Subject: Six-rotor delivery drone for hospital flights

We fly blood and urgent samples between hospitals. Vans are too slow at rush hour, so we want a six-rotor electric cargo drone, 100 a year. They will fly many times a day, in rain too, and be handled by porters and drivers.

Each must carry 5 kg for 10 km on one charge. Our flight approval stops at 25 kg take-off mass, cargo included. If a battery fails, the aircraft must still be able to fly on to a landing. The load is our insulated carrier, 350 × 250 × 180 mm. It must travel locked in and dry. Porters load it without tools and must be able to take the locked load indoors.

The roof pads allow a circle of 2.3 m over the turning propellers. Automatic landings touch down at 0.5 m/s, on hard concrete, with no repair afterwards. Our pilots need a steadied live picture from straight down to the horizon.

Between sites the body travels in a crate of 800 × 700 × 600 mm inside; whatever comes off it goes in a separate bag. Arms will get broken. A driver must be able to change one on site within ten minutes, with hand tools, and must not be able to fit it in the wrong place.

The maker we have in mind builds light aircraft and robots. It has machining, sheet metal, welding, printing and painting in house, and buys castings, forgings, mouldings, extrusions, rubber, foam, springs and electronics from outside. It doesn't laminate carbon.

## Design

## What 5 kg and 25 kg ask for

The mass limit leaves 20 kg for the aircraft; I budget 19.6 kg. Without carbon laminate the structure comes out heavier: my estimate is 22.3 kg, or 27.3 kg loaded. I size everything for that.

- **Lift:** 27.3 × 9.81 = 268 N, or 45 N a rotor. Full thrust of 116 N each would give 696 N, 2.6 times the weight, and the structure must stand that. It would also take 6 × 58 = 348 A; held to 280 A, the six together give about 600 N, or 2.2 times the weight.
- **Arm root:** 116 N × 504 mm, from rotor to post, is 58 N m.
- **Landing:** ½ × 27.3 × 0.5² = 3.4 J. I take a force that rises to 500 N on each of four legs, which stops that in about 3.4 mm of give.

## Fitting arms, batteries and cargo round each other

| Choice | Taken | Alternative | Why it loses |
|---|---|---|---|
| Arms for the crate | Plug-in | Folding down | Collar to pod edge is 457 mm; from 382 mm up it would reach 75 mm below the ground |
| Rear arms | 17° off the centre line | Radial | The root would stand 145 mm off centre, in the path of a pack face that spans 62 to 166 mm |
| Cargo | Box under the belly | Bay in the body | An opening for the 250 mm carrier would displace both packs from the tail |
| Batteries | Two in parallel | One large one | Its failure stops every rotor |
| Load path | Inner metal frame | Load-bearing plastic skin | ASA is some thirty times less stiff than aluminium |

The motors stand on a 1,400 mm circle with 610 mm propellers, leaving about 87 mm between tips. All six arms have one length, 411 mm from collar to motor.

## An arm that fits only its own socket

The arm is a 40 mm tube with a 1 mm wall. Where its inner spigot ends, it sees 116 × 346 = 40 N m on 1,165 mm³, or 34 MPa. The spigot enters a sleeve, an M60 × 1.5 collar draws it to a shoulder, and a nylon-tipped screw locks the collar. The electrical connector mates in the same stroke.

Two key pins occupy two of four positions. That gives exactly six pairs, one for each arm, and the unused holes in each sleeve are blanked. The spacing also stops an arm going in turned. An O-ring seals the root, and a 4 mm drain lets out rain that runs down the tube.

## Frame and landing gear

Floor and deck are 1.52 mm sheets, 108.5 mm apart, joined by posts, two keels, two side webs and a cross wall. At a radial post's feet an arm's moment is 116 N × 531 mm = 62 N m, which becomes a pair of forces of about 570 N in the two sheets.

The legs are 18 mm tubes with a 1 mm wall, splayed 18°. At the socket's mouth, 500 N × 81 mm on 215 mm³ gives 189 MPa, plus 9 MPa of compression. In 6061, which yields at about 240 MPa, that would leave little for a harder landing, so the legs are 7075. The skids stand on rubber end caps, 110 mm beyond the tees: 500 N × 110 mm on 215 mm³ is 256 MPa, at which 6061 would bend unless the tees, 2 mm off the ground, touched first. So the skids are cut from the legs' 7075 tube, which yields above 450 MPa. Each leg socket bolts from below to a post that reaches the deck, so it changes without opening the skin.

## Rotors and power

Each motor drives its propeller directly, on two 10 × 22 × 6 bearings. Taking the propeller at 75% of ideal, hover needs about 1.15 N m against 1.3 N m rated. Full thrust needs about 3 N m, which is the motor's peak. Its free speed, 150 × 44.4 = 6,660 rpm, is only 6% above the 6,300 rpm wanted. Hover has room; full thrust has none, and below 42 V it is out of reach without a faster winding. A fan on each bell draws air through 790 mm² of slots in the pod's floor, past the controller and windings.

Two packs of 44.4 V and 16 Ah hold 1,421 Wh. Using 80% at 3.7 kW gives 18 minutes; 10 km at 12 m/s takes 14. One pack alone must give 3,700 / 44.4 = 83 A. The narrowest place is its inlet on the distribution board, rated 90 A steady. Below 41 V, as the pack empties, hover takes more than that, so the inlet must be larger. On one pack the flight controller holds peaks to 150 A.

The packs slide in from the tail, each held by a sprung bolt. The controller arms only with both bolts out.

## Cargo and camera

The box hangs by eight bushes on two acetal runners in slotted rails. A sprung pin holds it home and catches it again 200 mm out; pulled once more, it frees the box to go indoors. Its rear door has a key lock. Inside the foam lining it measures 394 × 280 × 206 mm.

The camera hangs on silicone dampers and three gimbal motors of 0.03 N m.

## Materials and processes at 100 aircraft a year

| Pieces | Material | Process | What it asks of the shape |
|---|---|---|---|
| Floor, deck, webs, small plates | 6061, some 7075 | Laser | Flat, with pressed nuts |
| Socket wall, keels | 5052 | Laser, bent | Inside bends of 2 and 1.5 mm |
| Radial arm posts | 6061 | Extruded, milled | One C section |
| Rear posts | 6061 | Milled | A left and a right hand |
| Sleeves, spigots, collars, motor bases and bells | 6061 | Turned | Round, cross holes in jigs |
| Leg posts; legs and skids | 7075 | Turned; sawn tube | Straight axes |
| Motor shafts | Stainless 303 | Turned, ground | Centre hole |
| Shells, hatch, door | ASA | Vacuum-formed | Draft, even 2 mm sheet |
| Cuffs, pod halves (600 each) | ASA | Injection moulded | Draft, a seam at the pod's widest place |
| Cargo box | HDPE | Rotomoulded | Closed shape, mouth cut later |
| Pack faces, gimbal arms, tail panel | PA12 | Powder printed | Ways out for powder |
| Pack cases, rails | 6063 | Extruded | Constant section |
| Seals, liner | Foam | Cut | Flat |

I buy stators, magnet rings, bearings, carbon propellers, controllers, cells, connectors, avionics, gimbal motors, camera, lock and hinges.

## Wiring, assembly and service

Heavy leads run from the packs to a fused board on the floor. From there a power pair goes through each post, sleeve and arm, beside a signal lead from the flight controller. Slack in the arm lets the pod's floor down to unplug the motor.

Posts, wall and keels go on the floor first, then tail panel, deck and leg posts. The harness follows, then the lower shell with the cargo rails, and the upper shell. Gear, camera and arms come next. The board and avionics enter through the hatch, and the board can lift out again through a window in the deck. Propellers, box and packs go in last.

## Check against the brief

| Target | Verdict |
|---|---|
| 5 kg payload | Hover torque met by calculation, 1.15 of 1.3 N m; full thrust to be tested with a faster winding |
| 25 kg take-off | **Missed:** about 27.3 kg. Only 2.7 kg of cargo stays within the approval |
| 10 km | To be tested with the smaller cells; 18 minutes calculated with the present ones, 14 needed in still air. A 3 m/s headwind takes the difference, so cruise speed and wind must be settled before the cells shrink |
| Fly on with one battery | To be tested with a larger inlet: 83 A grows past the present one's steady 90 A as the pack empties, the changeover is unproven, and smaller cells must still give the peaks of 150 A |
| Carrier 350 × 250 × 180 mm | Met: 394 × 280 × 206 mm |
| Locked in, moved without tools | Met: key lock, hand-pulled catch |
| 2.3 m circle | Met: 2.0 m |
| Crate 800 × 700 × 600 mm | Met: about 702 × 585 × 509 mm, arms off |
| Landing at 0.5 m/s | To be tested: skids at 256 MPa and legs at about 198 MPa stay below the 450 MPa of 7075, but the frame is near yield and must first be reinforced |
| Steadied picture from down to horizon | Horizon met: reaches 30° above level. Straight down **missed** when nose-up, as in braking: the pitch joint needs travel past 0°; steadiness to be tested |
| Arm change in ten minutes | To be tested, with a spare keyed for that socket; wrong socket excluded by the keys |
| Rain | To be tested, on the aircraft and for a dry load in the box |
| Many flights a day | Not shown: fatigue of frame, arms and gear must be worked out |

The weak spots are my own trade-offs. Aluminium and formed plastic cost the mass target; 2.3 kg must come out before full cargo is legal. It has to come from a lighter cargo box, thinner skins and pack cases, and smaller cells; a weighed parts list must settle how much each gives, at some cost in stiffness and flight time. The frame's sheets may yield beside their screws at an estimated 550 N a leg, little above the landing load, and a touchdown on one corner is still to be worked out. Floor and deck need doublers round those screws before release; until then any harder landing calls for an inspection. The pack seals push back, so a pack has to be pressed in while its knob is slid.

## Still too heavy

The model that follows doesn't have the weight savings. That holds up its release, because 5 kg of cargo would break the flight approval.

design.py (build123d, millimetres) builds the pieces and their assembly, and ends with product, the parts list, where each made piece names the folder of its shop programs. Its other words: bodies: what moves as one, the first standing still; joins: how the copies of a body hold; joints: a tree, each at 0 in the pose drawn; stops: copies that meet at the end of a range; springs: their two ends; cables: drawn only; order: each copy with the way it comes from, and how far; show: about six seconds of the product at work; carries: the load of its use; yearly: how many are made in a year; spec: the ratings, loads, sizes and flows of such a product; drives: what moves each axis; tools: tool points with their payload; balances: it walks, flies, swims or balances. Part 1 of 4:

FILE: design.py
"""Six-rotor cargo drone. +x is the nose, the packs slide in at the tail, the skids stand on z = 0."""
import functools
import itertools
import math

from build123d import *


# Rotor layout
ROTOR_R = 700
ARM_L = 411  # collar to motor axis
DIHEDRAL = 3
SEAM_Z = 382  # height of the collars and of the seam between the shells
REAR_HEADING = 163  # the rear arms leave beside the packs, so that all six have one length
ARMS = [(30, 30), (90, 90), (150, REAR_HEADING), (210, -REAR_HEADING), (270, 270), (330, 330)]  # bearing of the motor, heading of the arm
RADIAL, REAR = (0, 1, 4, 5), (2, 3)
PROP_ANGLES = [-16, 18, 14, 50, 18, -64]  # from the arm

# Fuselage skin
BOND_LINE = 0.2  # of sealant between the shells
WALL = 2
DRAFT = math.tan(math.radians(3))
BELLY_Z, CROWN_Z = 311, 453.5
CHEEK_ANGLE = 58
PLAN = (197, 221, 264, 214)  # side, cheek, nose and tail, from the centre at the seam
PLAN_RADII = (30, 110, 70)  # tail corner, shoulder, nose corner
TUCK = {-1: ((13, 4), (53, 3), (72, 3), (4, 4)), 1: ((46, 5), (34, 6), (34, 6), (34, 5))}  # how far each draws in at belly and crown, and how late
SOCKET_END = 9.5  # inboard of the collar's middle
# Socket rows: inboard of the collar, outer flank, inner flank, above and below the seam, fullness
SOCKET = [(SOCKET_END, 34, 34, 34, 34, 2.0), (35, 36, 36, 35, 38, 2.1), (62, 39, 39, 37, 43, 2.2), (89, 46, 46, 42, 50, 2.3),
    (116, 56, 56, 49, 56, 2.4), (143, 66, 66, 54, 59, 2.4)]
FAIRING = [(SOCKET_END, 34, 34, 34, 34, 2.0), (38, 37, 44, 38, 39, 2.5), (68, 39, 54, 42, 42, 2.9), (98, 38, 60, 44, 43, 3.0),
    (128, 26, 62, 43, 43, 2.8), (158, 3, 62, 40, 41, 2.4)]
LOBE_R, LEG_HOLE, BOSS_EDGE = 21, 29, 3  # bosses round the heads of the leg posts
MAST_Y, MAST_Z, MAST_BOSS_R, MAST_HOLE, MAST_SCREW_X = 226, 440, 16, 8.2, 9.5
BAY_Y, BAY_Z, BAY_X = 167.2, (313.8, 430.2), -196  # opening in the tail; sealant fills the gap round what stands in it
BELLY_SCREWS = [(x, way * y) for way in (1, -1) for x, y in ((-33, 172), (-20, 152), (0, 170))] + [(-188, 26)]
BUZZER_X, BUZZER_D, BUZZER_HOLE = -188, 24, 24.3
HATCH_X, HATCH_L, HATCH_W, HATCH_R = 15, 334, 240, 80
HATCH_RIM, HATCH_HIGH = 16, 36
GASKET_T, GASKET_GAP, GASKET_SPACER, SEAL_WASHER_T = 6, 4, 8, 0.8  # soft sponge of 15 kPa; spacers in the gasket take the screws' load
HATCH_SCREW_X, HATCH_SCREW_ANGLES = 35, (17, 74)  # on the sides and round the corners, close enough to hold the crown up to the gasket

# Inner frame
PLATE = 1.52
FLOOR_TOP = BELLY_Z + WALL + 5
DECK_Z = CROWN_Z - WALL - 25
FLOOR_Z, DECK_TOP, POST_L = FLOOR_TOP - PLATE, DECK_Z + PLATE, DECK_Z - FLOOR_TOP
FLOOR_PLAN, DECK_PLAN = (180.5, 169.5, 196, 204), (178, 204, 250, 204)
FLOOR_WINDOWS = [(-117, 0, 106, 134), (0, 0, 100, 134), (-82, 145, 64, 22), (-82, -145, 64, 22), (30, 143, 56, 20),
    (30, -143, 56, 20), (127, 0, 46, 70), (175, 0, 20, 60)]  # middle and size
DECK_WINDOWS = [(x, way * y, long, wide) for way in (1, -1)
    for x, y, long, wide in ((-142, 83, 62, 28), (-62, 83, 62, 28), (18, 83, 62, 28), (-80, 143, 70, 24), (20, 142, 90, 22))]
DECK_WINDOWS += [(-180, 0, 24, 80), (-104, 0, 44, 76), (-42, 0, 30, 70), (36, 0, 44, 76), (218, 0, 26, 110)]
DECK_WINDOWS += [(129, 0, 72, 106)]  # the distribution board lifts out through it
DECK_GROMMETS = {"left arms": (112, 64), "right arms": (112, -64), "left pack": (30, 57), "right pack": (30, -57), "status": (8, 57),
    "converter": (192, 0), "backup": (124, -85), "camera": (-152, -20)}
EDGE_GUARD_X = (-28, 57, -165)  # where the aerials' leads go over the deck's edge
RING = (-103, -83)  # where a post holds its sleeve, along the arm
RING_R, SEAT_D, SPOT_D = 26, 42, 58
FOOT = (-126, -114)  # feet of the radial posts, along the arm
FOOT_W, FOOT_SCREW_Y, FOOT_HIGH, POST_WAIST = 55, 18, 12, 20
THROAT, THROAT_R, LIMB_X = 22.5, 4, -90  # the limbs of a radial post clear the bore, and run far onto its ring
SPINE, SPINE_R, SPINE_THREAD = (26, 37), 6, (12, 15)  # upright of the rear posts, across the arm
REAR_FOOT, REAR_WAIST, REAR_NECK = (44, 12), 80, 20.5  # their feet lie along the plates' edges
REAR_SCREW_X, REAR_DOWEL_X, DOWEL_DEPTH = 7.5, 16, 8  # two dowels in each foot hold the arm's heading
KEEL_X, KEEL_Y, KEEL_T, KEEL_FLANGE, KEEL_BEND = (-190, 66), 65.5, 1.21, 16, 1.5  # a channel inboard of each pack carries the floor
KEEL_SCREW_X, KEEL_SCREW_Y, KEEL_NODES = (-182, -102, -22, 58), 75, [-170 + 54 * k for k in range(5)]
WEB_X, WEB_Y, WEB_NODES = (-150, 104), 162, [-129 + 43 * k for k in range(6)]  # a web outboard of each pack takes the shear of pitching
WEB_TAB_X, WEB_TAB_L, WEB_RELIEF = (-130, -60, 36), 16, (68, 20, 4)  # the relief clears the skin
TAB_PLAY = 0.4  # adhesive fills it
TRUSS_BAR, TRUSS_CHORD = 9, 8
WALL_X, WALL_W, WALL_FLANGE, WALL_BEND = 66, 316, 18, 2  # the socket wall is also the shear web between floor and deck
WALL_SCREWS = [(WALL_X + 11, way * y) for way in (1, -1) for y in (60, 143)]
WALL_TAB_Z = (-38, -16)  # from mid-height: tabs on the wall's ends are bonded into slots of the side webs
WEB_TRUSS_X = (WEB_X[0], 59)  # ahead of its truss a web is solid below the looms' window, and carries the wall to the front leg
BOARD_X, BOARD_L, BOARD_W, BOARD_T, BOARD_Z = 127, 70, 100, 2, FLOOR_Z + 8
BOARD_SCREWS = [(x, y) for x in (-30, 30) for y in (-44, 44)]
ARM_OUTLETS = [(20, 26), (3, 26), (-14, 26), (-14, -26), (3, -26), (20, -26)]  # on the distribution board, in the arms' order
PACK_INLETS = [(-19, 0), (1, 0)]
AUX_OUTLETS, OUTLET_POLE, INLET_POLE, INLET_HOLE = [(28, 9), (28, -9)], 3.6, 5.5, 5.8  # for the converter and its backup
UNITS = {"Converter": (142, 36, 64, 16), "Satellite receiver": (-42, 44, 64, 16), "Radio": (-104, 54, 76, 18)}  # x on the deck, length, width, height
BACKUP_AT, BACKUP = (97, -85), (30, 20, 10)
UNIT_SCREW_Y, STRAP, STRAP_SCREW_Y = 24, (36, 126), 58  # each unit lifts out on its strap
TRAY_X, TRAY_L, TRAY_W, DAMPER = 46, 104, 72, 10
TRAY_DAMPERS = [(x, y) for x in (-42, 42) for y in (-29, 29)]
PILOT, PILOT_CUBE, PILOT_SCREW_X = (94.5, 44.3, 17.3), (38.4, 38.4, 22), 30  # flight controller's carrier and module

# Packs and their latches
PACK_Y, PACK_W, PACK_H, CASE_WALL = 114, 92, 100, 1.6
GUIDE_X, GUIDE_L, GUIDE_W, GUIDE_R, GUIDE_T, GUIDE_SCREW_X = -78, 240, 30, 12, 4, 100
GUIDE_RAMP, GUIDE_TIP, GUIDE_SLOT = 20, 0.5, (176, 18)  # the rear end ramps the pack in
PACK_Z = FLOOR_TOP + GUIDE_T + PACK_H / 2
CASE_X, NOSE_T = (-216, 48), 10  # length
PORTS = [(y, z) for y in (-42.6, 42.6) for z in (-46.6, 46.6)]
FACE_W, FACE_WALL = 104, 2.5
FACE_SIDE = [(0, -55), (-16, -55), (-34, -2), (-34, 36), (-25, 52), (0, 52)]  # from the case's end
FACE_RIB_Y, FACE_RIB_W, FACE_SEAT, FACE_RIM, FACE_TAB = 24, 26, 4, 115, (6, 16, 3)
GRIP_X, GRIP_Z, GRIP_W = (-35, -20), (1, 35), 40  # a well between the ribs undercuts them for two fingers
CELLS, CELL, CELL_X, WRAP_T = 12, (232, 84.4, 7.1), -82, 0.5  # the pouches lie flat, with room to swell
CELL_PAD, CELL_STOP, CELL_SHOULDER, STOP_WALL = (200, 40, 6), 76, (33, 42), 2  # face and nose reach in to the stack's ends
PACK_PLUG, MANAGER = (40, 20), (76, 62, 8)
BAY_FRAME, BAY_FRAME_X, BAY_OPENING, BAY_SEAT = (106, 116), (-211.5, -204.5), (93, 106), 3.5
PACK_SEAL, SOCKET_FLANGE, SOCKET_SEAL = (4.5, 7.5), (42, 44), (8, 12)  # width and free height of each seal
PANEL_X, PANEL_TOP, PANEL_W, PANEL_FACE_W = -245, 432, 122, 86
PANEL_KINK, PANEL_CHIN = 371, -222
PANEL_SCREWS = [(-197, way * 57) for way in (1, -1)]
STATUS_Z, STATUS_WINDOW, STATUS_BOARD, STATUS_SCREW_Y, STATUS_LEAD_Y, WINDOW_SCREW_Z = 398, (46, 70), (26, 62), 26.5, 18, 19
BEZEL, ROCKER_Y, ROCKER_CUT = (46, 50), 9.5, (19.2, 12.9)
STATUS_T, WIRE_PITCH, STATUS_BACK = 1.6, 3.6, -7.6  # the status board lies in a pocket behind the window
LATCH_X, LATCH_Z, LATCH_TRAVEL, LATCH_BEVEL = -227, 411, 6, 30  # each pack has its own sprung bolt, which slides across
KNOB_Y, SPRING_Y, BOLT_Y = 14, 22, (9, 44, 67)  # the bolt's tail, shoulder and tip
BOLT_D, BOLT_STEM, BOLT_PLAY, LATCH_BOSS, KNOB_NECK = 10, 7, 0.4, 15, 6
LATCH_SLACK = 0.7  # the bolt drops in this far before the pack is home
MAGNET_Y, MAGNET, SENSOR = 50, (3, 2), (8, 4, 4)  # a Hall switch tells that the bolt is out, and drops out when it is half way in

# Arms. Turned outlines are (diameter, place along the axis), from the low end up
ARM_D, ARM_WALL, ARM_TUBE = 40, 1, (5, ARM_L - 42)
PLUG_D = ARM_D - 2 * ARM_WALL - 0.15  # leaves a bond line
COLLAR_THREAD = (60, 1.5)  # M60 x 1.5
SLEEVE_D, SEAL_LAND_D, SEAL_LAND_Z = 43, 46, (-17, -9)
SLEEVE_OUT = [(41, RING[0]), (SEAT_D - 0.1, RING[0] + 0.5), (SEAT_D - 0.1, RING[1]), (SLEEVE_D, RING[1]), (SLEEVE_D, SEAL_LAND_Z[0] - 3),
    *[(SEAL_LAND_D, z) for z in SEAL_LAND_Z], (58, SEAL_LAND_Z[1]), (60, -8), (60, 1), (58, 2)]
SLEEVE_IN = [(39, RING[0]), (39, -44), (40, -44), (40, 0.5), (41, 2)]
ROOT_SEAL = (66, 41, SEAL_LAND_Z[1] - SEAL_LAND_Z[0])  # foam, squeezed from 12.5 to 9 between the sleeve and the mouth of the skin
RING_GROOVE = (36.6, -7, 2.65)  # for a greased 36 x 2 O-ring, which the collar draws in
SPIGOT_OUT = [(38.5, -28), (39.93, -26.5), (39.93, 2), (57.5, 2), (57.5, 5), (PLUG_D, 5), (PLUG_D, 64), (PLUG_D - 1, 65)]
SPIGOT_IN = [(34, -28), (34, -14), (32, -14), (32, 28), (35, 30), (35, 65)]
DRAIN_D, DRAIN_Z = 4, 11  # rain that runs down the arm leaves ahead of the plug, into the cuff and out of its lowest hole
KEY_R, KEY_DEPTH, CUFF_SCREW_X, PIN_SEAT = 24.5, 9.5, 20, 2.98  # the keys enter before the collar's thread and the plug's contacts do
KEY_ANGLES = (0, 25, 100, 150)  # no two pairs lie equally far apart, so an arm can't go in turned
KEY_CODES = list(itertools.combinations(range(4), 2))  # each arm has its own two key pins, and its sleeve has the other two holes blanked
SOCKET_PIN_Z, PLUG_PIN_Z, CONNECTOR_PIN = -41, -17, (2, 5)  # a pin in a keyway clocks each half of the connector
COLLAR_OUT = [(67, -7), (68, -6.5), (68, 7), (66, 8)]
COLLAR_IN = [(61, -7), (60, -6.5), (60, 5), (53.5, 5), (53.5, 8)]
COLLAR_RELIEF = (60.6, 2.5, 2.5)
FLUTES, FLUTE_D, FLUTE_R, FLUTE_END = 18, 6.35, 36, 2
COLLAR_LOCK_Z = -3  # a nylon-tipped screw between two flutes locks the collar on its thread
CUFF = [(52.5, 5), (51, 25), (46.5, 55), (43.9, 85), (42.4, 115)]
CUFF_BORE, CUFF_HOLE = [(48.5, 5), (47, 25), (42.8, 55), (41.1, 72), (ARM_D + 0.1, 115)], 6.2
MOUNT_OUT = [(PLUG_D - 1, -77), (PLUG_D, -76), (PLUG_D, -42), (ARM_D, -42), (ARM_D, 35), (ARM_D - 2, 36)]
MOUNT_BORE, MOUNT_WALL = (34.5, -43), -38
TONGUE, TONGUE_HOLE, MOUNT_PIN_X = (-4, 1), 19, -56
LOOM_HOLE, LOOM_Z, TONGUE_VENT_X = 12, -10.5, -24
LOOM_WAVE, LOOM_WAVES = 15, 7  # slack in the arm lets the pod's floor down by 40 to unplug it
POD_SCREWS = [(31, 11), (31, -11)]

# Pods and motors, about the motor's axis from the arm's centre line
POD = [(38, -23), (44.3, -13), (46, 0), (44, 18), (38.2, 31)]  # radius, height
POD_WALL, POD_LIP, POD_FLOOR_D, POD_FLOOR_T = 2.3, (44.85, 2.5), 71, 1.9  # two halves with a lip at the seam, so that the mould opens
POD_FLOOR_SCREWS = [(x * 15.5, y * 27) for x in (1, -1) for y in (1, -1)]
LAMP_X, ESC, ESC_X, ESC_SCREW_X, ESC_LEDGE = 28, (52, 34, 14), 1.5, 14, (6.5, 6)  # the controller's front reaches over the lamp
POD_VENTS = [(0, way * y, long, wide, 0) for way in (1, -1) for y, long, wide in ((20.5, 44, 5), (28.5, 20, 7))] + [(-29, 0, 22, 5, 90)]
PHASE_X, PHASE_PLUG, PHASE_SLOT, PHASE_PITCH = 24.5, (5.6, 16.6), (18.5, 7), 5.5  # the motor plugs into its controller through the tongue
POD_PLUG = (16, 9, 7)
PROP_Z, PROP_HUB, CLAMP_D, CLAMP_T = 41.5, (35, 10), 32, 2.28
MOTOR_PCD, PROP_PCD = 34, 23
BEARING, BEARING_Z = (10, 22, 6), (1, 21)  # 6900
BASE_OUT = [(42, 1), (43, 1.5), (43, 7), (29, 7), (29, 10), (25.95, 10), (25.95, 28), (25, 28.5)]
BASE_IN = [(22.6, 1), (22, 1.3), (22, 27), (19, 27), (19, 28.5)]
SPACER_OUT, SPACER_IN = [(21.3, 7), (21.9, 7.3), (21.9, 21)], [(19, 7), (19, 21)]
SHAFT_OUT = [(9.4, -2.5), (9.98, -2.2), (9.98, 27.2), (10.04, 27.7), (10.04, PROP_Z), (13, PROP_Z), (13, PROP_Z + 4), (12, PROP_Z + 4.5)]
CLIP_GROOVE = (9.6, -0.8, 1.1)  # DIN 471, 10 x 1
SHIM_T, WAVE_T = 0.8, 0.8  # circlip and shim take the lift; the wave washer under the bell preloads the bearings
BELL_OUT = [(13, 27.8), (13.6, 28.1), (13.6, 31), (65.3, 31), (65.9, 31.3), (65.9, 33.5), (69, 33.5), (69, 34.5), (31, 34.5), (31, PROP_Z - 0.5),
    (30, PROP_Z)]
BELL_VENTS, BELL_VENT_D, BELL_VENT_R = 8, 12, 24
STATOR_D, STATOR_Z, SLOTS, POLES = 62, (10, 28), 24, 28
FAN_HIGH, FAN_T = 5.2, 1  # a shrouded fan on the bell draws air through the pod
BLADE = [(14, 19, 8, 0), (32, 27, 7, 14), (60, 44, 5.5, 22), (100, 54, 4.6, 18), (150, 50, 3.8, 12), (210, 39, 2.8, 9), (265, 27, 2, 7),
    (295, 17, 1.4, 6), (305, 7, 1, 6)]  # radius, chord, thickness, angle

# Landing gear
LEG_X, LEG_Y, LEG_SPLAY = 92, 169, 18
TUBE_D, TUBE_WALL = 18, 1
SKID_Z, SKID_L, CAP = 13.5, 458, (27, 26)
LEG_SPAN = (FLOOR_Z - SKID_Z) / math.cos(math.radians(LEG_SPLAY))
LEG_ENDS, LEG_BOLT = (23, 11), 19  # how far the tube stops short of floor and skid; its cross holes
GEAR_GRIP = 24  # under the cross bolts
LEG_SEAT = 17  # from the floor, along the leg
LEG_SOCKET_OUT = [(GEAR_GRIP - 1, -56), (GEAR_GRIP, -55.5), (GEAR_GRIP, -24), (26, -LEG_SEAT)]
LEG_BORE = [(TUBE_D + 0.9, LEG_SOCKET_OUT[0][1]), (TUBE_D + 0.1, LEG_SOCKET_OUT[0][1] + 0.4), (TUBE_D + 0.1, -LEG_ENDS[0])]
LEG_POST_Y, LEG_HEAD, LEG_SHANK, LEG_EARS = 172, 28, (16, 12), (29, 20)  # the post takes a leg's moment into floor and deck
LEG_POST_OUT = [(LEG_HEAD, -22), (LEG_HEAD, 0), (LEG_SHANK[0], 0), (LEG_SHANK[0], 4), (LEG_SHANK[1], 45), (LEG_SHANK[1], DECK_Z - FLOOR_Z)]
LEG_THREAD, POST_THREAD, POST_CENTRE, POST_PIN_R, SEAT_PIN_R = (12, 16.5), (13, 16.5), 6, 11, 9.5  # dowels clock the post and the socket
TEE_D, TEE_L, TEE_HIGH = 22.5, 34, 46

# Cargo box
BOX_X, BOX_W, BOX_Z, BOX_R, BOX_WALL = (-200, 221), 308, (44, 285), (11, 6), 3
BOX_MID = sum(BOX_Z) / 2
BOX_H = BOX_Z[1] - BOX_Z[0]
MOUTH = (284, 208, 8)
BEAD_Y, BEAD_X, BEAD_R, BEAD_DEEP = 91, (-150, 178), 23, 4
DOOR_T, DOOR_R, DOOR_DRAFT = 15, 4, 1.5
DOOR_X, DOOR_SWING = BOX_X[0] - 0.5, 85  # the lock and its key stay off the ground
HINGE_Y, HINGE_L, HINGE_Z, HINGE_RIVET_Y, HINGE_RIVET_X = 67, 25, BOX_Z[0] - 2.5, 7, (15, 6.5)
LOCK_Z, LOCK_HOLE = 251, (19.2, 16.2)  # cam lock 19 with two flats
ROSE_OUT, ROSE_IN = [(52, 0), (52, 2.5), (49, 4)], [(19.2, 0), (19.2, 2), (30, 2), (42, 4)]
RAIL_Y, RAIL_X, RAIL, RAIL_SLOT, RAIL_WALL, RAIL_LIP = 90, (-156, 150), (19.6, 13), 9.4, 1.5, 2
RAIL_SCREW_X, HANGER_X = (-145, -20, 100), [-135 + 85 * k for k in range(4)]
RUNNER_X, RUNNER_W, RUNNER_T, RUNNER_PLAY, RUNNER_RAMP = (-146, 140), 16.2, 6, 0.3, 12
RUNNER_Z = BELLY_Z - RAIL[1] + RAIL_LIP
RAIL_RIB = (5, 1.2)  # keeps the runner down on the lips and clear of the screws' heads
FUNNEL_L, FUNNEL_RAMP, FUNNEL_FLARE, FUNNEL_SCREW_X = 30, 18, 6, RAIL_X[0] - 6  # the mouth of each rail
HANGER_WASHER, HANGER_HOLE = (16, 1), 4.3  # the hangers' feet are bedded in sealant
HANGER_OUT = [(20, 0), (20, 2), (8, 2), (8, RUNNER_Z - BOX_Z[1])]
RAIL_PIN_Z, STOP_PIN_X = RUNNER_Z + RUNNER_T / 2, RUNNER_X[1] + 2
CATCH_X, CATCH_D, CATCH_BITE, CATCH_PULL, BOX_DRAW = -125, 5, 3, 4, 200  # a sprung pin holds the box at home, and stops it drawn out
CATCH_GUIDE, CATCH_SEAT, CATCH_EYE = (14, 34), 28, 61  # its ring hangs beside the box
CATCH_POINTS = [(CATCH_X + way * 12, 122) for way in (1, -1)]
LINER_T, LINER_L, LINER_W, LINER_H = 10, 394, 300, 206
DOOR_SEAL, SEAL_LAP, RIVET_WASHER_T = (9, 5), 6, 0.8  # the shut door squeezes its seal to 3.5 round the mouth

# Masts and aerials
MAST_LEAN, MAST_HIGH, MAST_D, MAST_FOOT, DISC = 12, 60, 18, 25, (56, 9)
AERIALS = {"front": (57, 355, 30, 8), "rear": (-152, 326, 38, -11)}  # x, z, reach from the skin, swing of the whip
AERIAL_FOOT, AERIAL_HOLE, AERIAL_SCREWS = (27, 9, 3), 6, [(10, 0), (-10, 0)]

# Camera
BRACKET_Z, BRACKET_TOP, BRACKET_TIP, BRACKET_Y = 356, 412, 438, 44
NOSE_SCREWS = [(y, z) for y in (-24, 24) for z in (370, 402)]
NOSE_LOOM_Z, NOSE_LOOM_D, NOSE_BLOCK_X, NOSE_BLOCK_Y = 372, 4.5, 243, 24
CAMERA_PLATE_SCREWS = [(x, way * (BRACKET_Y - 13)) for x in (296, 400) for way in (1, -1)]
BRACKET_LUG, GROMMET_X = (12, 3), -11
GROMMET, CAMERA_GROMMET = (12, 8, 15, 2), (6, 4, 9, 1.5)  # hole, bore, flange and its thickness; the small one grips its lead
CAMERA_X, CAMERA_Z = 400, 265
HOOD_W, HOOD_CHIN, HOOD_Z = 92, 48, (298, 313)
HOOD_TOP = BRACKET_Z - 2 * PLATE - DAMPER
HOOD_DAMPERS = [(x, y) for x in (-26, 26) for y in (-24, 24)]
HOOD_SCREWS = [(x, y) for x in (-40, 40) for y in (-40, 40)]
GIMBAL_D, GIMBAL_H, GIMBAL_SCREW, GIMBAL_ARM_T = 24, 12, 7, 3
STATOR_LEAD = (6.5, 6.5)
YAW_FACE, ROLL_FACE, PITCH_FACE = 32, 33, 15  # from the camera's centre to each rotor's face

UP, DOWN, FORE, AFT, LEFT, RIGHT = Rot(0, 0, 0), Rot(180, 0, 0), Rot(0, 90, 0), Rot(0, -90, 0), Rot(-90, 0, 0), Rot(90, 0, 0)  # where a piece's z points
ON = (Align.CENTER, Align.CENTER, Align.MIN)
UNDER = (Align.CENTER, Align.CENTER, Align.MAX)
SIDES = (1, -1)

# Holes
M2_HOLE, M3_HOLE, M4_HOLE, M6_HOLE, M8_HOLE = 2.2, 3.4, 4.5, 6.6, 8.5
BOLT_HOLE, PIN_HOLE, RIVET_HOLE = 3.2, 3.1, 3.3  # close to M3, to a 3 dowel and to a rivet
M3_SINK, M4_SINK = 7, 9.2
DOWEL_HOLE, DOWEL_SEAT, SMALL_PIN_SEAT = 4.1, 3.98, 1.98  # for dowels of 4 and 2
SMALL_HOLE, SMALL_PILOT, LARGE_PILOT = 2.4, 1.7, 2.3  # for thread-forming screws of 2.2 and 2.9
CLINCH_HOLE, RAIL_NUT_HOLE, STANDOFF_HOLE, CENTRE_HOLE = 4.2, 5.4, 7.1, 2
PITCH = {3: 0.5, 4: 0.7, 5: 0.8, 6: 1, 8: 1.25}  # metric coarse


def polar(r, angle):
    return r * math.cos(math.radians(angle)), r * math.sin(math.radians(angle))


def root_place(k, dihedral=DIHEDRAL):
    """The middle of an arm's collar, with x along the arm."""
    bearing, heading = ARMS[k]
    (x, y), (dx, dy) = polar(ROTOR_R, bearing), polar(ARM_L, heading)
    return Pos(x - dx, y - dy, SEAM_Z) * Rot(0, 0, heading) * Rot(0, -dihedral, 0)


def turned(outside, inside=None):
    """A body of revolution about z."""
    inside = inside or [(0, outside[0][1]), (0, outside[-1][1])]
    with BuildPart() as body:
        with BuildSketch(Plane.XZ):
            Polygon(*[(d / 2, z) for d, z in outside + inside[::-1]], align=None)
        revolve(axis=Axis.Z)
    return body.part


def ring(outer, inner, low, high):
    return turned([(outer, low), (outer, high)], [(inner, low), (inner, high)])


def tap_hole(d, thread, drilled):
    """A blind tapped hole below z = 0, with its drill's point."""
    core = d - PITCH[d]
    return turned([(0.01, -drilled), (core, 0.3 * core - drilled), (core, -thread), (d, -thread), (d, 0)])


def centre_hole(z, deep=CENTRE_HOLE):
    """For the tailstock, in an end that faces down."""
    return turned([(2 * deep * math.tan(math.radians(30)), z), (0.01, z + deep)])


def bolt_circle(d, count=4, start=45):
    return [polar(d / 2, start + k * 360 / count) for k in range(count)]


# Fuselage


def reach(face, z, wall=0):
    """How far side (0), cheek (1), nose (2) or tail (3) of the skin lies from the centre at a height."""
    side = 1 if z > SEAM_Z else -1
    high, h, (tuck, p) = (CROWN_Z - SEAM_Z if side > 0 else SEAM_Z - BELLY_Z), abs(z - SEAM_Z), TUCK[side][face]
    return PLAN[face] - DRAFT * h - tuck * (h / high) ** p - wall * math.hypot(1, DRAFT + p * tuck / high * (h / high) ** (p - 1))


def plan_outline(z, side, cheek, nose, tail, wall):
    c, s = polar(1, CHEEK_ANGLE)
    corners = [(-tail, side), ((cheek - side * s) / c, side), (nose, (cheek - nose * c) / s)]
    with BuildSketch(Plane.XY.offset(z)) as outline:
        Polygon(*corners[::-1], *[(x, -y) for x, y in corners], align=None)
        for (x, y), radius in zip(corners, PLAN_RADII):
            fillet([v for v in outline.vertices() if math.hypot(v.X - x, abs(v.Y) - y) < 0.01], radius - wall)
    return outline.sketch.face()


def hull(side, wall):
    """The body above (1) or below (-1) the seam; with a wall, the room inside it."""
    high = CROWN_Z - SEAM_Z if side > 0 else SEAM_Z - BELLY_Z
    levels = [SEAM_Z + side * (high - wall) * (1 - (1 - k / 10) * (1 - k / 20)) for k in range(11)]
    return Solid.make_loft([plan_outline(z, *[reach(face, z, wall) for face in range(4)], wall).outer_wire() for z in levels])


def arch(x, left, right, high, fullness):
    """Half a socket's section, standing on the seam with draft."""
    middle, half, lean = (left - right) / 2, (left + right) / 2, DRAFT * abs(high)
    turns = [math.radians(a) for a in (0, 11, 27, 45, 63, 79, 90, 101, 117, 135, 153, 169, 180)]
    points = []
    for t in turns:
        r = (abs(math.cos(t)) ** fullness + abs(math.sin(t)) ** fullness) ** (-1 / fullness)
        points.append(Vector(x, middle + (half - lean * r * math.sin(t)) * r * math.cos(t), high * r * math.sin(t)))
    curve = Edge.make_spline(points, [Vector(0, -lean, high), Vector(0, -lean, -high)], parameters=turns)
    return Wire([curve, Edge.make_line(points[-1], points[0])])


def socket(k, side, wall, beyond=0):
    """The flare round an arm's root; beyond lengthens its mouth."""
    rows = FAIRING if k in REAR else SOCKET
    sections = []
    for i, row in enumerate(rows):
        a, b = rows[max(i - 1, 0)], rows[min(i + 1, len(rows) - 1)]
        outer, inner, up, down = [row[j] - wall * math.hypot(1, (b[j] - a[j]) / (b[0] - a[0])) for j in range(1, 5)]
        flanks = (outer, inner) if k > 2 else (inner, outer)
        sections.append(arch(-row[0], *flanks, up if side > 0 else -down, row[5]))
    flare = Solid.make_loft(sections)
    if beyond:
        flare = flare.fuse(Solid.extrude(Face(sections[0]), (beyond, 0, 0)))
    return root_place(k, 0) * flare


@functools.cache
def skin(side, wall, beyond=0):
    """Half the fuselage as one solid, or the room inside it."""
    bosses = []
    for way in SIDES:
        if side > 0:
            high = MAST_Z - wall - SEAM_Z
            bosses.append(Solid.make_cone(MAST_BOSS_R - wall + 2 * DRAFT * high, MAST_BOSS_R - wall, high, Plane((0, way * MAST_Y, SEAM_Z))))
        for x in (LEG_X, -LEG_X) * (side < 0):
            high = SEAM_Z - BELLY_Z - wall
            with BuildSketch(Plane.XY.offset(BELLY_Z + wall)) as foot:
                SlotCenterPoint((x, way * (LEG_Y - 25)), (x, way * LEG_Y), 2 * (LOBE_R - wall))
            bosses.append(Solid.extrude_taper(foot.sketch.face(), (0, 0, high), -math.degrees(math.atan(DRAFT))))
    body, *bosses = [solid.fillet(BOSS_EDGE - wall, solid.edges().group_by(Axis.Z)[-1 if side > 0 else 0]) for solid in (hull(side, wall), *bosses)]
    return body.fuse(*[socket(k, side, wall, beyond) for k in range(6)], *bosses).clean()


def aerial_place(which, way):
    """Where an aerial's mount meets the side of the fuselage, with z outward."""
    x, z = AERIALS[which][:2]
    return Plane((x, way * reach(0, z), z), (-way, 0, 0), (0, way, 0)).location


def shell(side):
    """What the two shells share: the wall, the opening for the packs and the camera bracket's holes."""
    with BuildPart() as half:
        add(skin(side, 0))
        add(skin(side, WALL, 2), mode=Mode.SUBTRACT)
        with Locations((BAY_X - 15, 0, BAY_Z[0])):
            Box(30, 2 * BAY_Y, BAY_Z[1] - BAY_Z[0], align=ON, mode=Mode.SUBTRACT)
        with Locations(*[Pos(PLAN[2], y, z) * FORE for y, z in NOSE_SCREWS if (z - SEAM_Z) * side > 0]):
            Cylinder(M3_HOLE / 2, 20, mode=Mode.SUBTRACT)
    return half.part


LEG_POINTS = [(x, way * LEG_POST_Y) for way in SIDES for x in (LEG_X, -LEG_X)]
RAIL_POINTS = [(x, way * RAIL_Y) for way in SIDES for x in (FUNNEL_SCREW_X, *RAIL_SCREW_X)]
BELLY_POINTS = BELLY_SCREWS + CATCH_POINTS
HATCH_QUARTER = [(HATCH_SCREW_X, (HATCH_W - HATCH_RIM) / 2)] + [(HATCH_L / 2 - HATCH_R + x, HATCH_W / 2 - HATCH_R + y)
    for x, y in (polar(HATCH_R - HATCH_RIM / 2, angle) for angle in HATCH_SCREW_ANGLES)]
HATCH_SCREWS = [(HATCH_X + end * (HATCH_L - HATCH_RIM) / 2, 0) for end in SIDES] + [(HATCH_X + end * x, way * y)
    for x, y in HATCH_QUARTER for end in SIDES for way in SIDES]


def make_lower_shell():
    with BuildPart() as lower:
        add(shell(-1))
        with BuildSketch(Plane.XY.offset(BELLY_Z - 1)):
            with Locations(*LEG_POINTS):
                Circle(LEG_HOLE / 2)
            with Locations(*RAIL_POINTS, *BELLY_POINTS):
                Circle(M4_HOLE / 2)
            with Locations((BUZZER_X, 0)):
                Circle(BUZZER_HOLE / 2)
        extrude(amount=WALL + 1.5, mode=Mode.SUBTRACT)
        with Locations(Pos(PLAN[2], 0, NOSE_LOOM_Z) * FORE):
            Cylinder(NOSE_LOOM_D / 2, 20, mode=Mode.SUBTRACT)
        for which in AERIALS:
            with Locations(*[aerial_place(which, way) for way in SIDES]):
                Cylinder(AERIAL_HOLE / 2, 10, mode=Mode.SUBTRACT)
                with Locations(*AERIAL_SCREWS):
                    Cylinder(SMALL_HOLE / 2, 10, mode=Mode.SUBTRACT)
    return lower.part


def hatch_outline(inset, z=0):
    with BuildSketch(Plane.XY.offset(z)) as outline:
        with Locations((HATCH_X, 0)):
            RectangleRounded(HATCH_L - 2 * inset, HATCH_W - 2 * inset, HATCH_R - inset)
    return outline.sketch.face()


def make_upper_shell():
    with BuildPart() as upper:
        add(shell(1))
        with Locations((0, 0, SEAM_Z)):
            Box(2 * ROTOR_R, 2 * ROTOR_R, 2 * BOND_LINE, mode=Mode.SUBTRACT)
        extrude(hatch_outline(HATCH_RIM, CROWN_Z + 1), -WALL - 2, mode=Mode.SUBTRACT)
        with Locations(*[(x, y, CROWN_Z) for x, y in HATCH_SCREWS]):
            Cylinder(M4_HOLE / 2, 8, mode=Mode.SUBTRACT)
        with Locations(*[(0, way * MAST_Y, MAST_Z) for way in SIDES]):
            Cylinder(MAST_HOLE / 2, 8, mode=Mode.SUBTRACT)
            with Locations((MAST_SCREW_X, 0), (-MAST_SCREW_X, 0)):
                Cylinder(SMALL_HOLE / 2, 8, mode=Mode.SUBTRACT)
    return upper.part


def dome(wall):
    """The hatch's crown, standing on z = 0; with a wall, the room under it."""
    levels = []
    for k in range(9):
        h = (HATCH_HIGH - wall) * (1 - (1 - k / 8) * (1 - k / 16))
        f = h / HATCH_HIGH
        levels.append(hatch_outline(HATCH_RIM - 2 + 16 * f + 34 * f ** 3 + wall * math.hypot(1, (16 + 102 * f ** 2) / HATCH_HIGH), h).outer_wire())
    return Solid.make_loft(levels)


def make_hatch():
    with BuildPart() as hatch:
        extrude(hatch_outline(0), WALL)
        add(dome(0))
        add(dome(WALL), mode=Mode.SUBTRACT)
        with Locations(*HATCH_SCREWS):
            Cylinder(M4_HOLE / 2, 8, mode=Mode.SUBTRACT)
    return hatch.part


def make_hatch_gasket():
    with BuildPart() as gasket:
        extrude(hatch_outline(0), GASKET_T)
        extrude(hatch_outline(HATCH_RIM), GASKET_T, mode=Mode.SUBTRACT)
        with Locations(*HATCH_SCREWS):
            Cylinder(GASKET_SPACER / 2, GASKET_T, align=ON, mode=Mode.SUBTRACT)
    return gasket.part


# Inner frame

POST_PIN_POINTS = [(x, y - math.copysign(POST_PIN_R, y)) for x, y in LEG_POINTS]
KEEL_POINTS = [(x, way * KEEL_SCREW_Y) for way in SIDES for x in KEEL_SCREW_X]
GUIDE_POINTS = [(GUIDE_X + x, way * PACK_Y) for way in SIDES for x in (GUIDE_SCREW_X, -GUIDE_SCREW_X)]
STRAP_POINTS = [(unit[0], way * STRAP_SCREW_Y) for unit in UNITS.values() for way in SIDES]
UNIT_POINTS = [(unit[0], way * UNIT_SCREW_Y) for unit in UNITS.values() for way in SIDES]
FOOT_HOLES = [(sum(FOOT) / 2, way * FOOT_SCREW_Y) for way in SIDES]
RING_TOP = RING[1] + 2  # before the spot face is cut
REAR_FOOT_PLACE = Pos((RING[0] + RING_TOP) / 2, sum(SPINE) / 2) * Rot(0, 0, 180 - REAR_HEADING)
REAR_HOLES, REAR_DOWELS = ([tuple((REAR_FOOT_PLACE * Pos(way * x, 0)).position)[:2] for way in SIDES] for x in (REAR_SCREW_X, REAR_DOWEL_X))
POST_Z = (FLOOR_TOP - SEAM_Z, DECK_Z - SEAM_Z)
FRAME_MID = FLOOR_TOP + POST_L / 2
RING_Z = sum(RING) / 2 * math.tan(math.radians(DIHEDRAL))
TILTED = Rot(0, -DIHEDRAL, 0)
SLEEVE_PIN = Pos(RING[1] - 4, 0, RING_R)  # clocks the sleeve in its post and backs up the bond
SEAT_END = RING[0] - 3


def under_post(k, points):
    """Where points of a post's foot lie on floor and deck; the right rear post is the left one's mirror image."""
    return [tuple((root_place(k, 0) * Pos(x, -y if k == REAR[1] else y)).position)[:2] for x, y in points]


POST_POINTS = [p for k in range(6) for p in under_post(k, REAR_HOLES if k in REAR else FOOT_HOLES)]
DOWEL_POINTS = [p for k in REAR for p in under_post(k, REAR_DOWELS)]


def frame_plate(plan, ear, windows, holes):
    """Floor or deck: the outline with ears for the legs and rear posts, its windows, slots for the side webs, and holes by diameter."""
    with BuildPart() as plate:
        with BuildSketch():
            add(plan_outline(0, *plan, WALL))
            for x, y in LEG_POINTS:
                SlotCenterPoint((x, 0.85 * y), (x, y), ear)
            for a, b in (DOWEL_POINTS[:2], DOWEL_POINTS[2:]):
                SlotCenterPoint(((a[0] + b[0]) / 2, a[1]), a, REAR_FOOT[1] + 5)
            for x, y, long, wide in windows:
                with Locations((x, y)):
                    RectangleRounded(long, wide, 9, mode=Mode.SUBTRACT)
            with Locations(*[(x, way * WEB_Y) for x in WEB_TAB_X for way in SIDES]):
                Rectangle(WEB_TAB_L + TAB_PLAY, PLATE + TAB_PLAY, mode=Mode.SUBTRACT)
            for d, points in [(M4_HOLE, POST_POINTS), (DOWEL_HOLE, DOWEL_POINTS), (CLINCH_HOLE, GUIDE_POINTS),
                    (M3_HOLE, WALL_SCREWS + PANEL_SCREWS + KEEL_POINTS), *holes]:
                with Locations(*points):
                    Circle(d / 2, mode=Mode.SUBTRACT)
        extrude(amount=PLATE)
    return plate.part


def make_floor():
    with BuildPart() as floor:
        add(frame_plate(FLOOR_PLAN, LEG_EARS[0], FLOOR_WINDOWS, [(STANDOFF_HOLE, BELLY_POINTS), (RAIL_NUT_HOLE, RAIL_POINTS),
            (LEG_SHANK[0] + 0.2, LEG_POINTS), (PIN_HOLE, POST_PIN_POINTS), (CLINCH_HOLE, [(BOARD_X + x, y) for x, y in BOARD_SCREWS])]))
        with BuildSketch():
            SlotCenterPoint((BUZZER_X - 10, 0), (BUZZER_X, 0), BUZZER_D + 3)
        extrude(amount=PLATE, mode=Mode.SUBTRACT)
    return floor.part


def make_deck():
    small = [(TRAY_X + x, y) for x, y in TRAY_DAMPERS] + [(NOSE_BLOCK_X, way * NOSE_BLOCK_Y / 2) for way in SIDES]
    return frame_plate(DECK_PLAN, LEG_EARS[1], DECK_WINDOWS, [(STANDOFF_HOLE, HATCH_SCREWS), (M3_HOLE, small), (CLINCH_HOLE, STRAP_POINTS),
        (M6_HOLE, LEG_POINTS), (GROMMET[0], DECK_GROMMETS.values())])


def truss_windows(ends, nodes):
    """Windows of a web between floor and deck, as (x, height over its middle); the bars zigzag through the nodes, from the top."""
    with BuildSketch() as windows:
        with Locations((sum(ends) / 2, 0)):
            Rectangle(ends[1] - ends[0] - 2 * TRUSS_BAR, POST_L - 2 * TRUSS_CHORD)
        for k, (a, b) in enumerate(zip(nodes, nodes[1:])):
            with Locations(((a + b) / 2, 0)):
                Rectangle(2 * POST_L, TRUSS_BAR, rotation=-(-1) ** k * math.degrees(math.atan2(POST_L, b - a)), mode=Mode.SUBTRACT)
        fillet(windows.vertices(), 3)
    return windows.sketch


def make_side_web():
    with BuildPart() as web:
        with BuildSketch():
            with Locations((sum(WEB_X) / 2, 0)):
                Rectangle(WEB_X[1] - WEB_X[0], POST_L)
            with Locations(*[(x, 0) for x in WEB_TAB_X]):
                Rectangle(WEB_TAB_L, POST_L + 2 * PLATE)
            with Locations((WEB_RELIEF[0], -POST_L / 2)):
                SlotOverall(*WEB_RELIEF[1:], mode=Mode.SUBTRACT)
            with Locations(*[(WALL_X + PLATE / 2, z) for z in WALL_TAB_Z]):
                Rectangle(PLATE + TAB_PLAY, WEB_TAB_L + TAB_PLAY, mode=Mode.SUBTRACT)
            add(truss_windows(WEB_TRUSS_X, WEB_NODES), mode=Mode.SUBTRACT)
            add(truss_windows(WEB_X, WEB_NODES).faces().sort_by(Axis.X)[-1], mode=Mode.SUBTRACT)  # for the looms of the side and rear arms
        extrude(amount=PLATE)
    return web.part


def channel(flange, thick, bend):
    """Section of a bent channel as high as the frame, its back on x = 0."""
    with BuildSketch() as section:
        Rectangle(flange, POST_L, align=Align.MIN)
        with Locations((thick, thick)):
            Rectangle(flange, POST_L - 2 * thick, align=Align.MIN, mode=Mode.SUBTRACT)
        fillet([v for v in section.vertices() if abs(v.X - thick) < 0.01], bend)
        fillet([v for v in section.vertices() if abs(v.X) < 0.01], bend + thick)
    return section.sketch


def make_keel():
    with BuildPart() as keel:
        with BuildSketch(Plane((KEEL_X[0], 0, -POST_L / 2), (0, 1, 0), (1, 0, 0))):
            add(channel(KEEL_FLANGE, KEEL_T, KEEL_BEND))
        extrude(amount=KEEL_X[1] - KEEL_X[0])
        extrude(Plane.XZ * truss_windows(KEEL_X, KEEL_NODES), 2 * KEEL_T, both=True, mode=Mode.SUBTRACT)
        with Locations(*[(x, KEEL_SCREW_Y - KEEL_Y) for x in KEEL_SCREW_X]):
            Cylinder(CLINCH_HOLE / 2, POST_L, mode=Mode.SUBTRACT)
    return keel.part


def post_section():
    """The extruded C of a radial post, as (along the arm, height): the looms run through its throat."""
    halves = [[(FOOT[1], end), (FOOT[1], end - way * FOOT_HIGH), (LIMB_X, RING_Z + way * RING_R), (RING_TOP, RING_Z + way * RING_R)]
        for end, way in zip(POST_Z, (-1, 1))]
    throats = [[(FOOT[0], end), (FOOT[0], end - way * (FOOT_HIGH + 4)), (FOOT[1], RING_Z + way * THROAT), (RING[0], RING_Z + way * THROAT)]
        for end, way in zip(POST_Z, (-1, 1))]
    with BuildSketch() as section:
        Polygon(*halves[0], *halves[1][::-1], *throats[1], *throats[0][::-1], align=None)
        fillet([v for v in section.vertices() if abs(v.X - RING[0]) < 0.01], THROAT_R)
    return section.sketch


def post_waist():
    """What is milled off one flank of a radial post, seen along the arm as (across, height)."""
    low, high = POST_Z
    with BuildSketch() as waist:
        with Locations((POST_WAIST / 2, (low + high) / 2)):
            Rectangle(30.5, high - low - 2 * FOOT_HIGH - 2, align=(Align.MIN, Align.CENTER))
        with Locations((0, RING_Z)):
            Circle(RING_R - 0.5, mode=Mode.SUBTRACT)
        fillet([v for v in waist.vertices() if v.X < POST_WAIST / 2 + 0.1], 7.2)
    return waist.sketch


def sleeve_seat():
    """The bore, spot face and pin hole that a sleeve takes out of its post."""
    with BuildPart() as seat:
        add(FORE * turned([(SEAT_D, SEAT_END), (SEAT_D, RING[1]), (SPOT_D, RING[1]), (SPOT_D, RING[1] + 10)]))
        with Locations(SLEEVE_PIN):
            Cylinder(PIN_SEAT / 2, 12)
    return TILTED * seat.part


def post_screws(points):
    return [Pos(x, y, z) * way for x, y in points for z, way in zip(POST_Z, (DOWN, UP))]


def make_arm_post():
    with BuildPart() as post:
        extrude(Plane.XZ * post_section(), FOOT_W / 2, both=True)
        with BuildSketch(Plane.YZ.offset(FOOT[0] - 1)):
            add(post_waist())
            mirror(about=Plane.YZ)
        extrude(amount=60, mode=Mode.SUBTRACT)
        add(sleeve_seat(), mode=Mode.SUBTRACT)
        with Locations(*post_screws(FOOT_HOLES)):
            Cylinder(2, FOOT_HIGH + 3, align=UNDER, mode=Mode.SUBTRACT)
    return post.part


def rear_post_outline():
    """Ring, upright and the stock for the feet of the left rear post, seen along the arm as (across, height)."""
    middle = (sum(SPINE) / 2, sum(POST_Z) / 2)
    with BuildSketch() as outline:
        with Locations((0, RING_Z)):
            Circle(RING_R)
            Rectangle(SPINE[1], 2 * RING_R - 8, align=(Align.MIN, Align.CENTER))
        with Locations(middle):
            Rectangle(SPINE[1] - SPINE[0], POST_L)
            with GridLocations(0, (POST_L + REAR_WAIST) / 2, 1, 2):
                Rectangle(SPINE[1] - SPINE[0] + 2 * SPINE_R + 1, (POST_L - REAR_WAIST) / 2)
        fillet([v for v in outline.vertices() if abs(abs(v.Y - RING_Z) - RING_R + 4) < 0.01
            or abs(v.Y - middle[1]) < REAR_WAIST / 2 + 0.01 and min(abs(v.X - y) for y in SPINE) < 0.01], SPINE_R)
    return outline.sketch


def rear_post(hand):
    middle = REAR_FOOT_PLACE.position.X
    with BuildPart() as post:
        with BuildSketch(Plane.YZ.offset(middle)):
            add(rear_post_outline())
        extrude(amount=REAR_FOOT[0] / 2, both=True)
        for x, align in ((RING[0], Align.MAX), (RING_TOP, Align.MIN)):
            with Locations((x, 0, sum(POST_Z) / 2)):
                Box(REAR_FOOT[0], 4 * RING_R, REAR_WAIST, align=(align, Align.CENTER, Align.CENTER), mode=Mode.SUBTRACT)
        for z, way in zip(POST_Z, SIDES):
            with BuildSketch(Plane.XY.offset(z)):
                with Locations(REAR_FOOT_PLACE):
                    Circle(REAR_FOOT[0])
                    SlotOverall(*REAR_FOOT, mode=Mode.SUBTRACT)
            extrude(amount=way * REAR_NECK, mode=Mode.SUBTRACT)
        add(sleeve_seat(), mode=Mode.SUBTRACT)
        with Locations(*post_screws(REAR_HOLES)):
            add(tap_hole(4, *SPINE_THREAD), mode=Mode.SUBTRACT)
        with Locations(*post_screws(REAR_DOWELS)):
            Cylinder(DOWEL_SEAT / 2, DOWEL_DEPTH, align=UNDER, mode=Mode.SUBTRACT)
        if hand < 0:
            mirror(about=Plane.XZ, mode=Mode.REPLACE)
    return post.part


def make_left_post():
    return rear_post(1)


def make_right_post():
    return rear_post(-1)


SOCKET_SEAT = Pos(0, LEG_Y - LEG_POST_Y, 0) * Rot(LEG_SPLAY, 0, 0) * Pos(0, 0, -LEG_SEAT) * DOWN  # on a leg post, with z down the leg


def make_leg_post():
    """Goes up through the floor to the deck, with y outward; its head carries the leg's socket."""
    with BuildPart() as post:
        add(turned(LEG_POST_OUT))
        with Locations(SOCKET_SEAT):
            Box(2 * LEG_HEAD, 2 * LEG_HEAD, LEG_HEAD, align=ON, mode=Mode.SUBTRACT)
            add(tap_hole(8, *LEG_THREAD), mode=Mode.SUBTRACT)
            with Locations((SEAT_PIN_R, 0)):
                Cylinder(PIN_SEAT / 2, DOWEL_DEPTH, align=UNDER, mode=Mode.SUBTRACT)
        with Locations((0, -POST_PIN_R, 0)):
            Cylinder(PIN_SEAT / 2, LEG_HEAD, align=UNDER, mode=Mode.SUBTRACT)
        with Locations((0, 0, LEG_POST_OUT[-1][1])):
            add(tap_hole(6, *POST_THREAD), mode=Mode.SUBTRACT)
            add(DOWN * centre_hole(0, POST_CENTRE), mode=Mode.SUBTRACT)
    return post.part


def wall_openings():
    """Cut-outs of the socket wall as (across, height over the floor)."""
    with BuildSketch() as openings:
        with Locations(*[(way * PACK_Y, PACK_Z - FLOOR_TOP) for way in SIDES]):
            RectangleRounded(PACK_PLUG[0] - 4, PACK_PLUG[1] - 2, 2)
            with Locations((0, 16), (0, -16)):
                Circle(M3_HOLE / 2)
        with Locations((40, POST_L / 2), (-40, POST_L / 2)):
            RectangleRounded(60, 70, 20)
    return openings.sketch


def wall_tabs():
    """Strips across the socket wall whose ends go through the side webs, as (across, height over the floor)."""
    with BuildSketch() as tabs:
        with Locations(*[(0, POST_L / 2 + z) for z in WALL_TAB_Z]):
            Rectangle(2 * WEB_Y + PLATE, WEB_TAB_L)
    return tabs.sketch


def make_socket_wall():
    with BuildPart() as wall:
        extrude(Plane.XZ * channel(WALL_FLANGE, PLATE, WALL_BEND), WALL_W / 2, both=True)
        extrude(Plane.YZ * wall_tabs(), PLATE)
        extrude(Plane.YZ * wall_openings(), PLATE, mode=Mode.SUBTRACT)
        with Locations(*[(x - WALL_X, y) for x, y in WALL_SCREWS]):
            Cylinder(CLINCH_HOLE / 2, POST_L, align=ON, mode=Mode.SUBTRACT)
    return wall.part


def flat(long, wide, radius, thick, *holes):
    """A plate with round corners; holes are (diameter, points)."""
    with BuildPart() as plate:
        with BuildSketch():
            RectangleRounded(long, wide, radius)
            for d, points in holes:
                with Locations(*points):
                    Circle(d / 2, mode=Mode.SUBTRACT)
        extrude(amount=thick)
    return plate.part


GUIDE_END = Pos(-GUIDE_L / 2, 0, GUIDE_TIP) * Rot(0, -GUIDE_RAMP, 0)


def guide_blank():
    with BuildPart() as blank:
        add(flat(GUIDE_L, GUIDE_W, GUIDE_R, GUIDE_T))
        with BuildSketch():
            SlotOverall(*GUIDE_SLOT)
        extrude(amount=GUIDE_T, mode=Mode.SUBTRACT)
    return blank.part

def make_pack_guide():
    with BuildPart() as guide:
        add(guide_blank())
        with Locations(GUIDE_END):
            Box(2 * GUIDE_W, 2 * GUIDE_W, 2 * GUIDE_T, align=ON, mode=Mode.SUBTRACT)
        with Locations((GUIDE_SCREW_X, 0, GUIDE_T), (-GUIDE_SCREW_X, 0, GUIDE_T)):
            CounterSinkHole(M3_HOLE / 2, M3_SINK / 2, counter_sink_angle=90)
    return guide.part


def make_pilot_tray():
    return flat(TRAY_L, TRAY_W, 8, PLATE, (M3_HOLE, TRAY_DAMPERS + [(way * PILOT_SCREW_X, 0) for way in SIDES]), (36, [(0, 0)]))


def make_unit_strap():
    return flat(*STRAP, 8, PLATE, (M3_HOLE, [(0, way * y) for way in SIDES for y in (UNIT_SCREW_Y, STRAP_SCREW_Y)]), (22, [(0, 0)]))


def make_distribution_board():
    poles = [(d, [(x, y + way * pole) for x, y in points for way in SIDES])
        for d, pole, points in ((4.5, OUTLET_POLE, ARM_OUTLETS + AUX_OUTLETS), (INLET_HOLE, INLET_POLE, PACK_INLETS))]
    return flat(BOARD_L, BOARD_W, 4, BOARD_T, (BOLT_HOLE, BOARD_SCREWS), *poles)


# Packs and tail panel


def case_section():
    """Extruded pack case: a thin tube with a screw port in each corner and two ribs for each guide."""
    with BuildSketch() as section:
        RectangleRounded(PACK_W, PACK_H, 3)
        with GridLocations(GUIDE_W + 2.6, 0, 2, 1):
            Rectangle(2, PACK_H + 5)
        Rectangle(PACK_W - 2 * CASE_WALL, PACK_H - 2 * CASE_WALL, mode=Mode.SUBTRACT)
        with Locations(*PORTS):
            RectangleRounded(5.6, 5.6, 1.5)
            Circle(LARGE_PILOT / 2, mode=Mode.SUBTRACT)
        for y, z in PORTS:
            with Locations(Pos(y, z) * Rot(0, 0, math.degrees(math.atan2(-z, -y)))):
                Rectangle(5, 1.2, align=(Align.MIN, Align.CENTER), mode=Mode.SUBTRACT)
    return section.sketch


def make_pack_case():
    with BuildPart() as case:
        extrude(Plane.YZ * case_section(), CASE_X[1] - CASE_X[0])
    return case.part


def pack_face_block(wall):
    """The face of a pack with its two grips; with a wall, the room in it."""
    front = FACE_SIDE[2][0]
    with BuildPart() as block:
        with BuildSketch(Plane.XZ) as side:
            Polygon(*FACE_SIDE, align=None)
            fillet([v for v in side.vertices() if v.X < -1], 8)
            offset(amount=-wall)
        extrude(amount=FACE_W / 2 - wall, both=True)
        fillet([e for e in block.edges() if abs(e.center().Y) > FACE_W / 2 - wall - 0.01 and e.center().X < -wall - 1], 4 - wall)
        for way in SIDES:
            with BuildSketch(Plane.XZ.offset(way * FACE_RIB_Y)) as rib:
                Polygon((front + 4, -12), (front - 6, 4), (front - 6, 36), (front + 8, 51), (front + 12, 51), (front + 12, -12), align=None)
                fillet([v for v in rib.vertices() if v.X < front], 12)
                offset(amount=-wall)
            extrude(amount=FACE_RIB_W / 2 - wall, both=True)
    return block.part


def finger_well(wall):
    """The undercut between a face's ribs; with a wall, what stands round it."""
    with BuildPart() as well:
        with BuildSketch(Plane.YZ.offset(GRIP_X[0] - wall)):
            with Locations((0, sum(GRIP_Z) / 2)):
                RectangleRounded(GRIP_W + 2 * wall, GRIP_Z[1] - GRIP_Z[0] + 2 * wall, 6 + wall)
        extrude(amount=GRIP_X[1] - GRIP_X[0] + 2 * wall)
    return well.part


def make_pack_face():
    lock_x, lock_z, notch = LATCH_X - CASE_X[0], LATCH_Z - PACK_Z, BOLT_D + 1.4
    bite, reach_in = BOLT_Y[2] - PACK_Y + FACE_W / 2 + 0.5, CELL_X - CELL[0] / 2 - CASE_X[0]
    front, slope = FACE_SIDE[2][0], math.degrees(math.atan2(FACE_SIDE[1][0] - FACE_SIDE[2][0], FACE_SIDE[2][1] - FACE_SIDE[1][1]))
    with BuildPart() as room:
        add(pack_face_block(FACE_WALL))
        with Locations((-2 * FACE_WALL, 0, 0)):
            Box(reach_in + 2 * FACE_WALL - STOP_WALL, *[CELL_STOP - 2 * STOP_WALL] * 2, align=(Align.MIN, Align.CENTER, Align.CENTER))
        with Locations(FORE):
            Cylinder(CELL_STOP / 4, reach_in, align=ON)  # lets the powder out
        with Locations(*[Pos(0, y, z) * AFT for y, z in PORTS]):
            Cylinder(4.6, 40, align=ON, mode=Mode.SUBTRACT)
        with Locations(*[(0, way * FACE_W / 2, lock_z) for way in SIDES]):  # backs the latch's notch
            Box(2 * (notch / 2 + 4 - lock_x), 2 * (bite + 2), notch + 6, mode=Mode.SUBTRACT)
        add(finger_well(WALL), mode=Mode.SUBTRACT)
    with BuildPart() as face:
        add(pack_face_block(0))
        with Locations(AFT):  # rim for the seal
            add(flat(FACE_RIM, FACE_W, 2, FACE_WALL))
        Box(reach_in, CELL_STOP, CELL_STOP, align=(Align.MIN, Align.CENTER, Align.CENTER))  # the cells' rear stop
        with Locations((-FACE_WALL - FACE_TAB[0], 0, FACE_SIDE[0][1])):
            Box(*FACE_TAB, align=UNDER)
        add(room.part, mode=Mode.SUBTRACT)
        add(finger_well(0), mode=Mode.SUBTRACT)
        with Locations((0, FACE_RIB_Y, 0), (0, -FACE_RIB_Y, 0)):
            with Locations(Pos(front - 6, 0, 20) * AFT):
                Cylinder(6, 2.4, mode=Mode.SUBTRACT)
            with Locations(Pos((FACE_SIDE[1][0] + front) / 2, 0, -29) * Rot(0, -90 - slope, 0) * Pos(0, 0, -1.2)):
                add(flat(26, 26, 4, 4), mode=Mode.SUBTRACT)
        with Locations(*[Pos(-FACE_SEAT, y, z) * AFT for y, z in PORTS]):
            Cylinder(BOLT_HOLE / 2, 2 * FACE_SEAT, mode=Mode.SUBTRACT)
            Cylinder(3.1, 40, align=ON, mode=Mode.SUBTRACT)
        with Locations(*[(lock_x + BOLT_D / 2 + LATCH_SLACK, way * FACE_W / 2, lock_z) for way in SIDES]):  # a notch each side: a pack fits either bay
            Box(BOLT_D + 2 * LATCH_SLACK + 0.5, 2 * bite, notch, align=(Align.MAX, Align.CENTER, Align.CENTER), mode=Mode.SUBTRACT)
    return face.part


def make_pack_nose():
    reach_in, (inner, outer) = CASE_X[1] - CELL_X - CELL[0] / 2, CELL_SHOULDER
    with BuildPart() as nose:
        with BuildSketch(Plane.YZ):
            RectangleRounded(PACK_W, PACK_H, 3)
        extrude(amount=NOSE_T)
        chamfer(nose.edges().group_by(Axis.X)[-1], 2)
        with BuildSketch(Plane.YZ):
            RectangleRounded(PACK_W - 14, PACK_H - 20, 4)
            Rectangle(PACK_PLUG[0] + 10, PACK_PLUG[1] + 10, mode=Mode.SUBTRACT)
        extrude(amount=NOSE_T - 2.5, mode=Mode.SUBTRACT)
        with BuildSketch():  # the cells' front stops bear on the pouches' shoulders, beside the tabs
            Polygon((0, outer), (-reach_in, outer), (-reach_in, inner), (STOP_WALL - reach_in, inner), (2 * STOP_WALL - reach_in, outer - STOP_WALL),
                (0, outer - STOP_WALL), align=None)
            mirror(about=Plane.XZ)
        extrude(amount=CELL_STOP / 2, both=True)
        Box(2 * NOSE_T, PACK_PLUG[0] + 0.3, PACK_PLUG[1] + 0.3, mode=Mode.SUBTRACT)
        with Locations(*[Pos(FACE_SEAT, y, z) * FORE for y, z in PORTS]):
            Cylinder(BOLT_HOLE / 2, 2 * FACE_SEAT, mode=Mode.SUBTRACT)
            Cylinder(3.7, NOSE_T, align=ON, mode=Mode.SUBTRACT)
    return nose.part


def make_cell_pad():
    return flat(*CELL_PAD[:2], 3, CELL_PAD[2])


def border(long, wide, rim, thick):
    """A rectangular ring round an opening of this length and width."""
    with BuildPart() as band:
        with BuildSketch():
            RectangleRounded(long + 2 * rim, wide + 2 * rim, rim + 0.5)
            RectangleRounded(long, wide, 0.5, mode=Mode.SUBTRACT)
        extrude(amount=thick)
    return band.part


def make_socket_seal():
    """Shuts the connector off when the pack is home, and keeps the pack back against its bolt."""
    return border(*[size + 0.5 for size in SOCKET_FLANGE], *SOCKET_SEAL)


def make_bay_frame():
    """The seat of a pack's seal, bonded into the opening in the tail; z points forward."""
    deep = BAY_FRAME_X[1] - BAY_FRAME_X[0]
    with BuildPart() as frame:
        Box(*BAY_FRAME[::-1], deep, align=ON)
        with Locations((0, 0, BAY_SEAT)):
            Box(*[size - 3 for size in BAY_FRAME[::-1]], deep, align=ON, mode=Mode.SUBTRACT)
        Box(*BAY_OPENING[::-1], deep, align=ON, mode=Mode.SUBTRACT)
    return frame.part


PANEL_SLOPE = math.degrees(math.atan2(PANEL_CHIN - PANEL_X, PANEL_KINK - FLOOR_TOP))
BEZEL_PLACE = Pos((PANEL_X + PANEL_CHIN) / 2, 0, (PANEL_KINK + FLOOR_TOP) / 2) * Rot(0, -90 - PANEL_SLOPE, 0)
STATUS_PLACE = Pos(PANEL_X, 0, STATUS_Z) * AFT
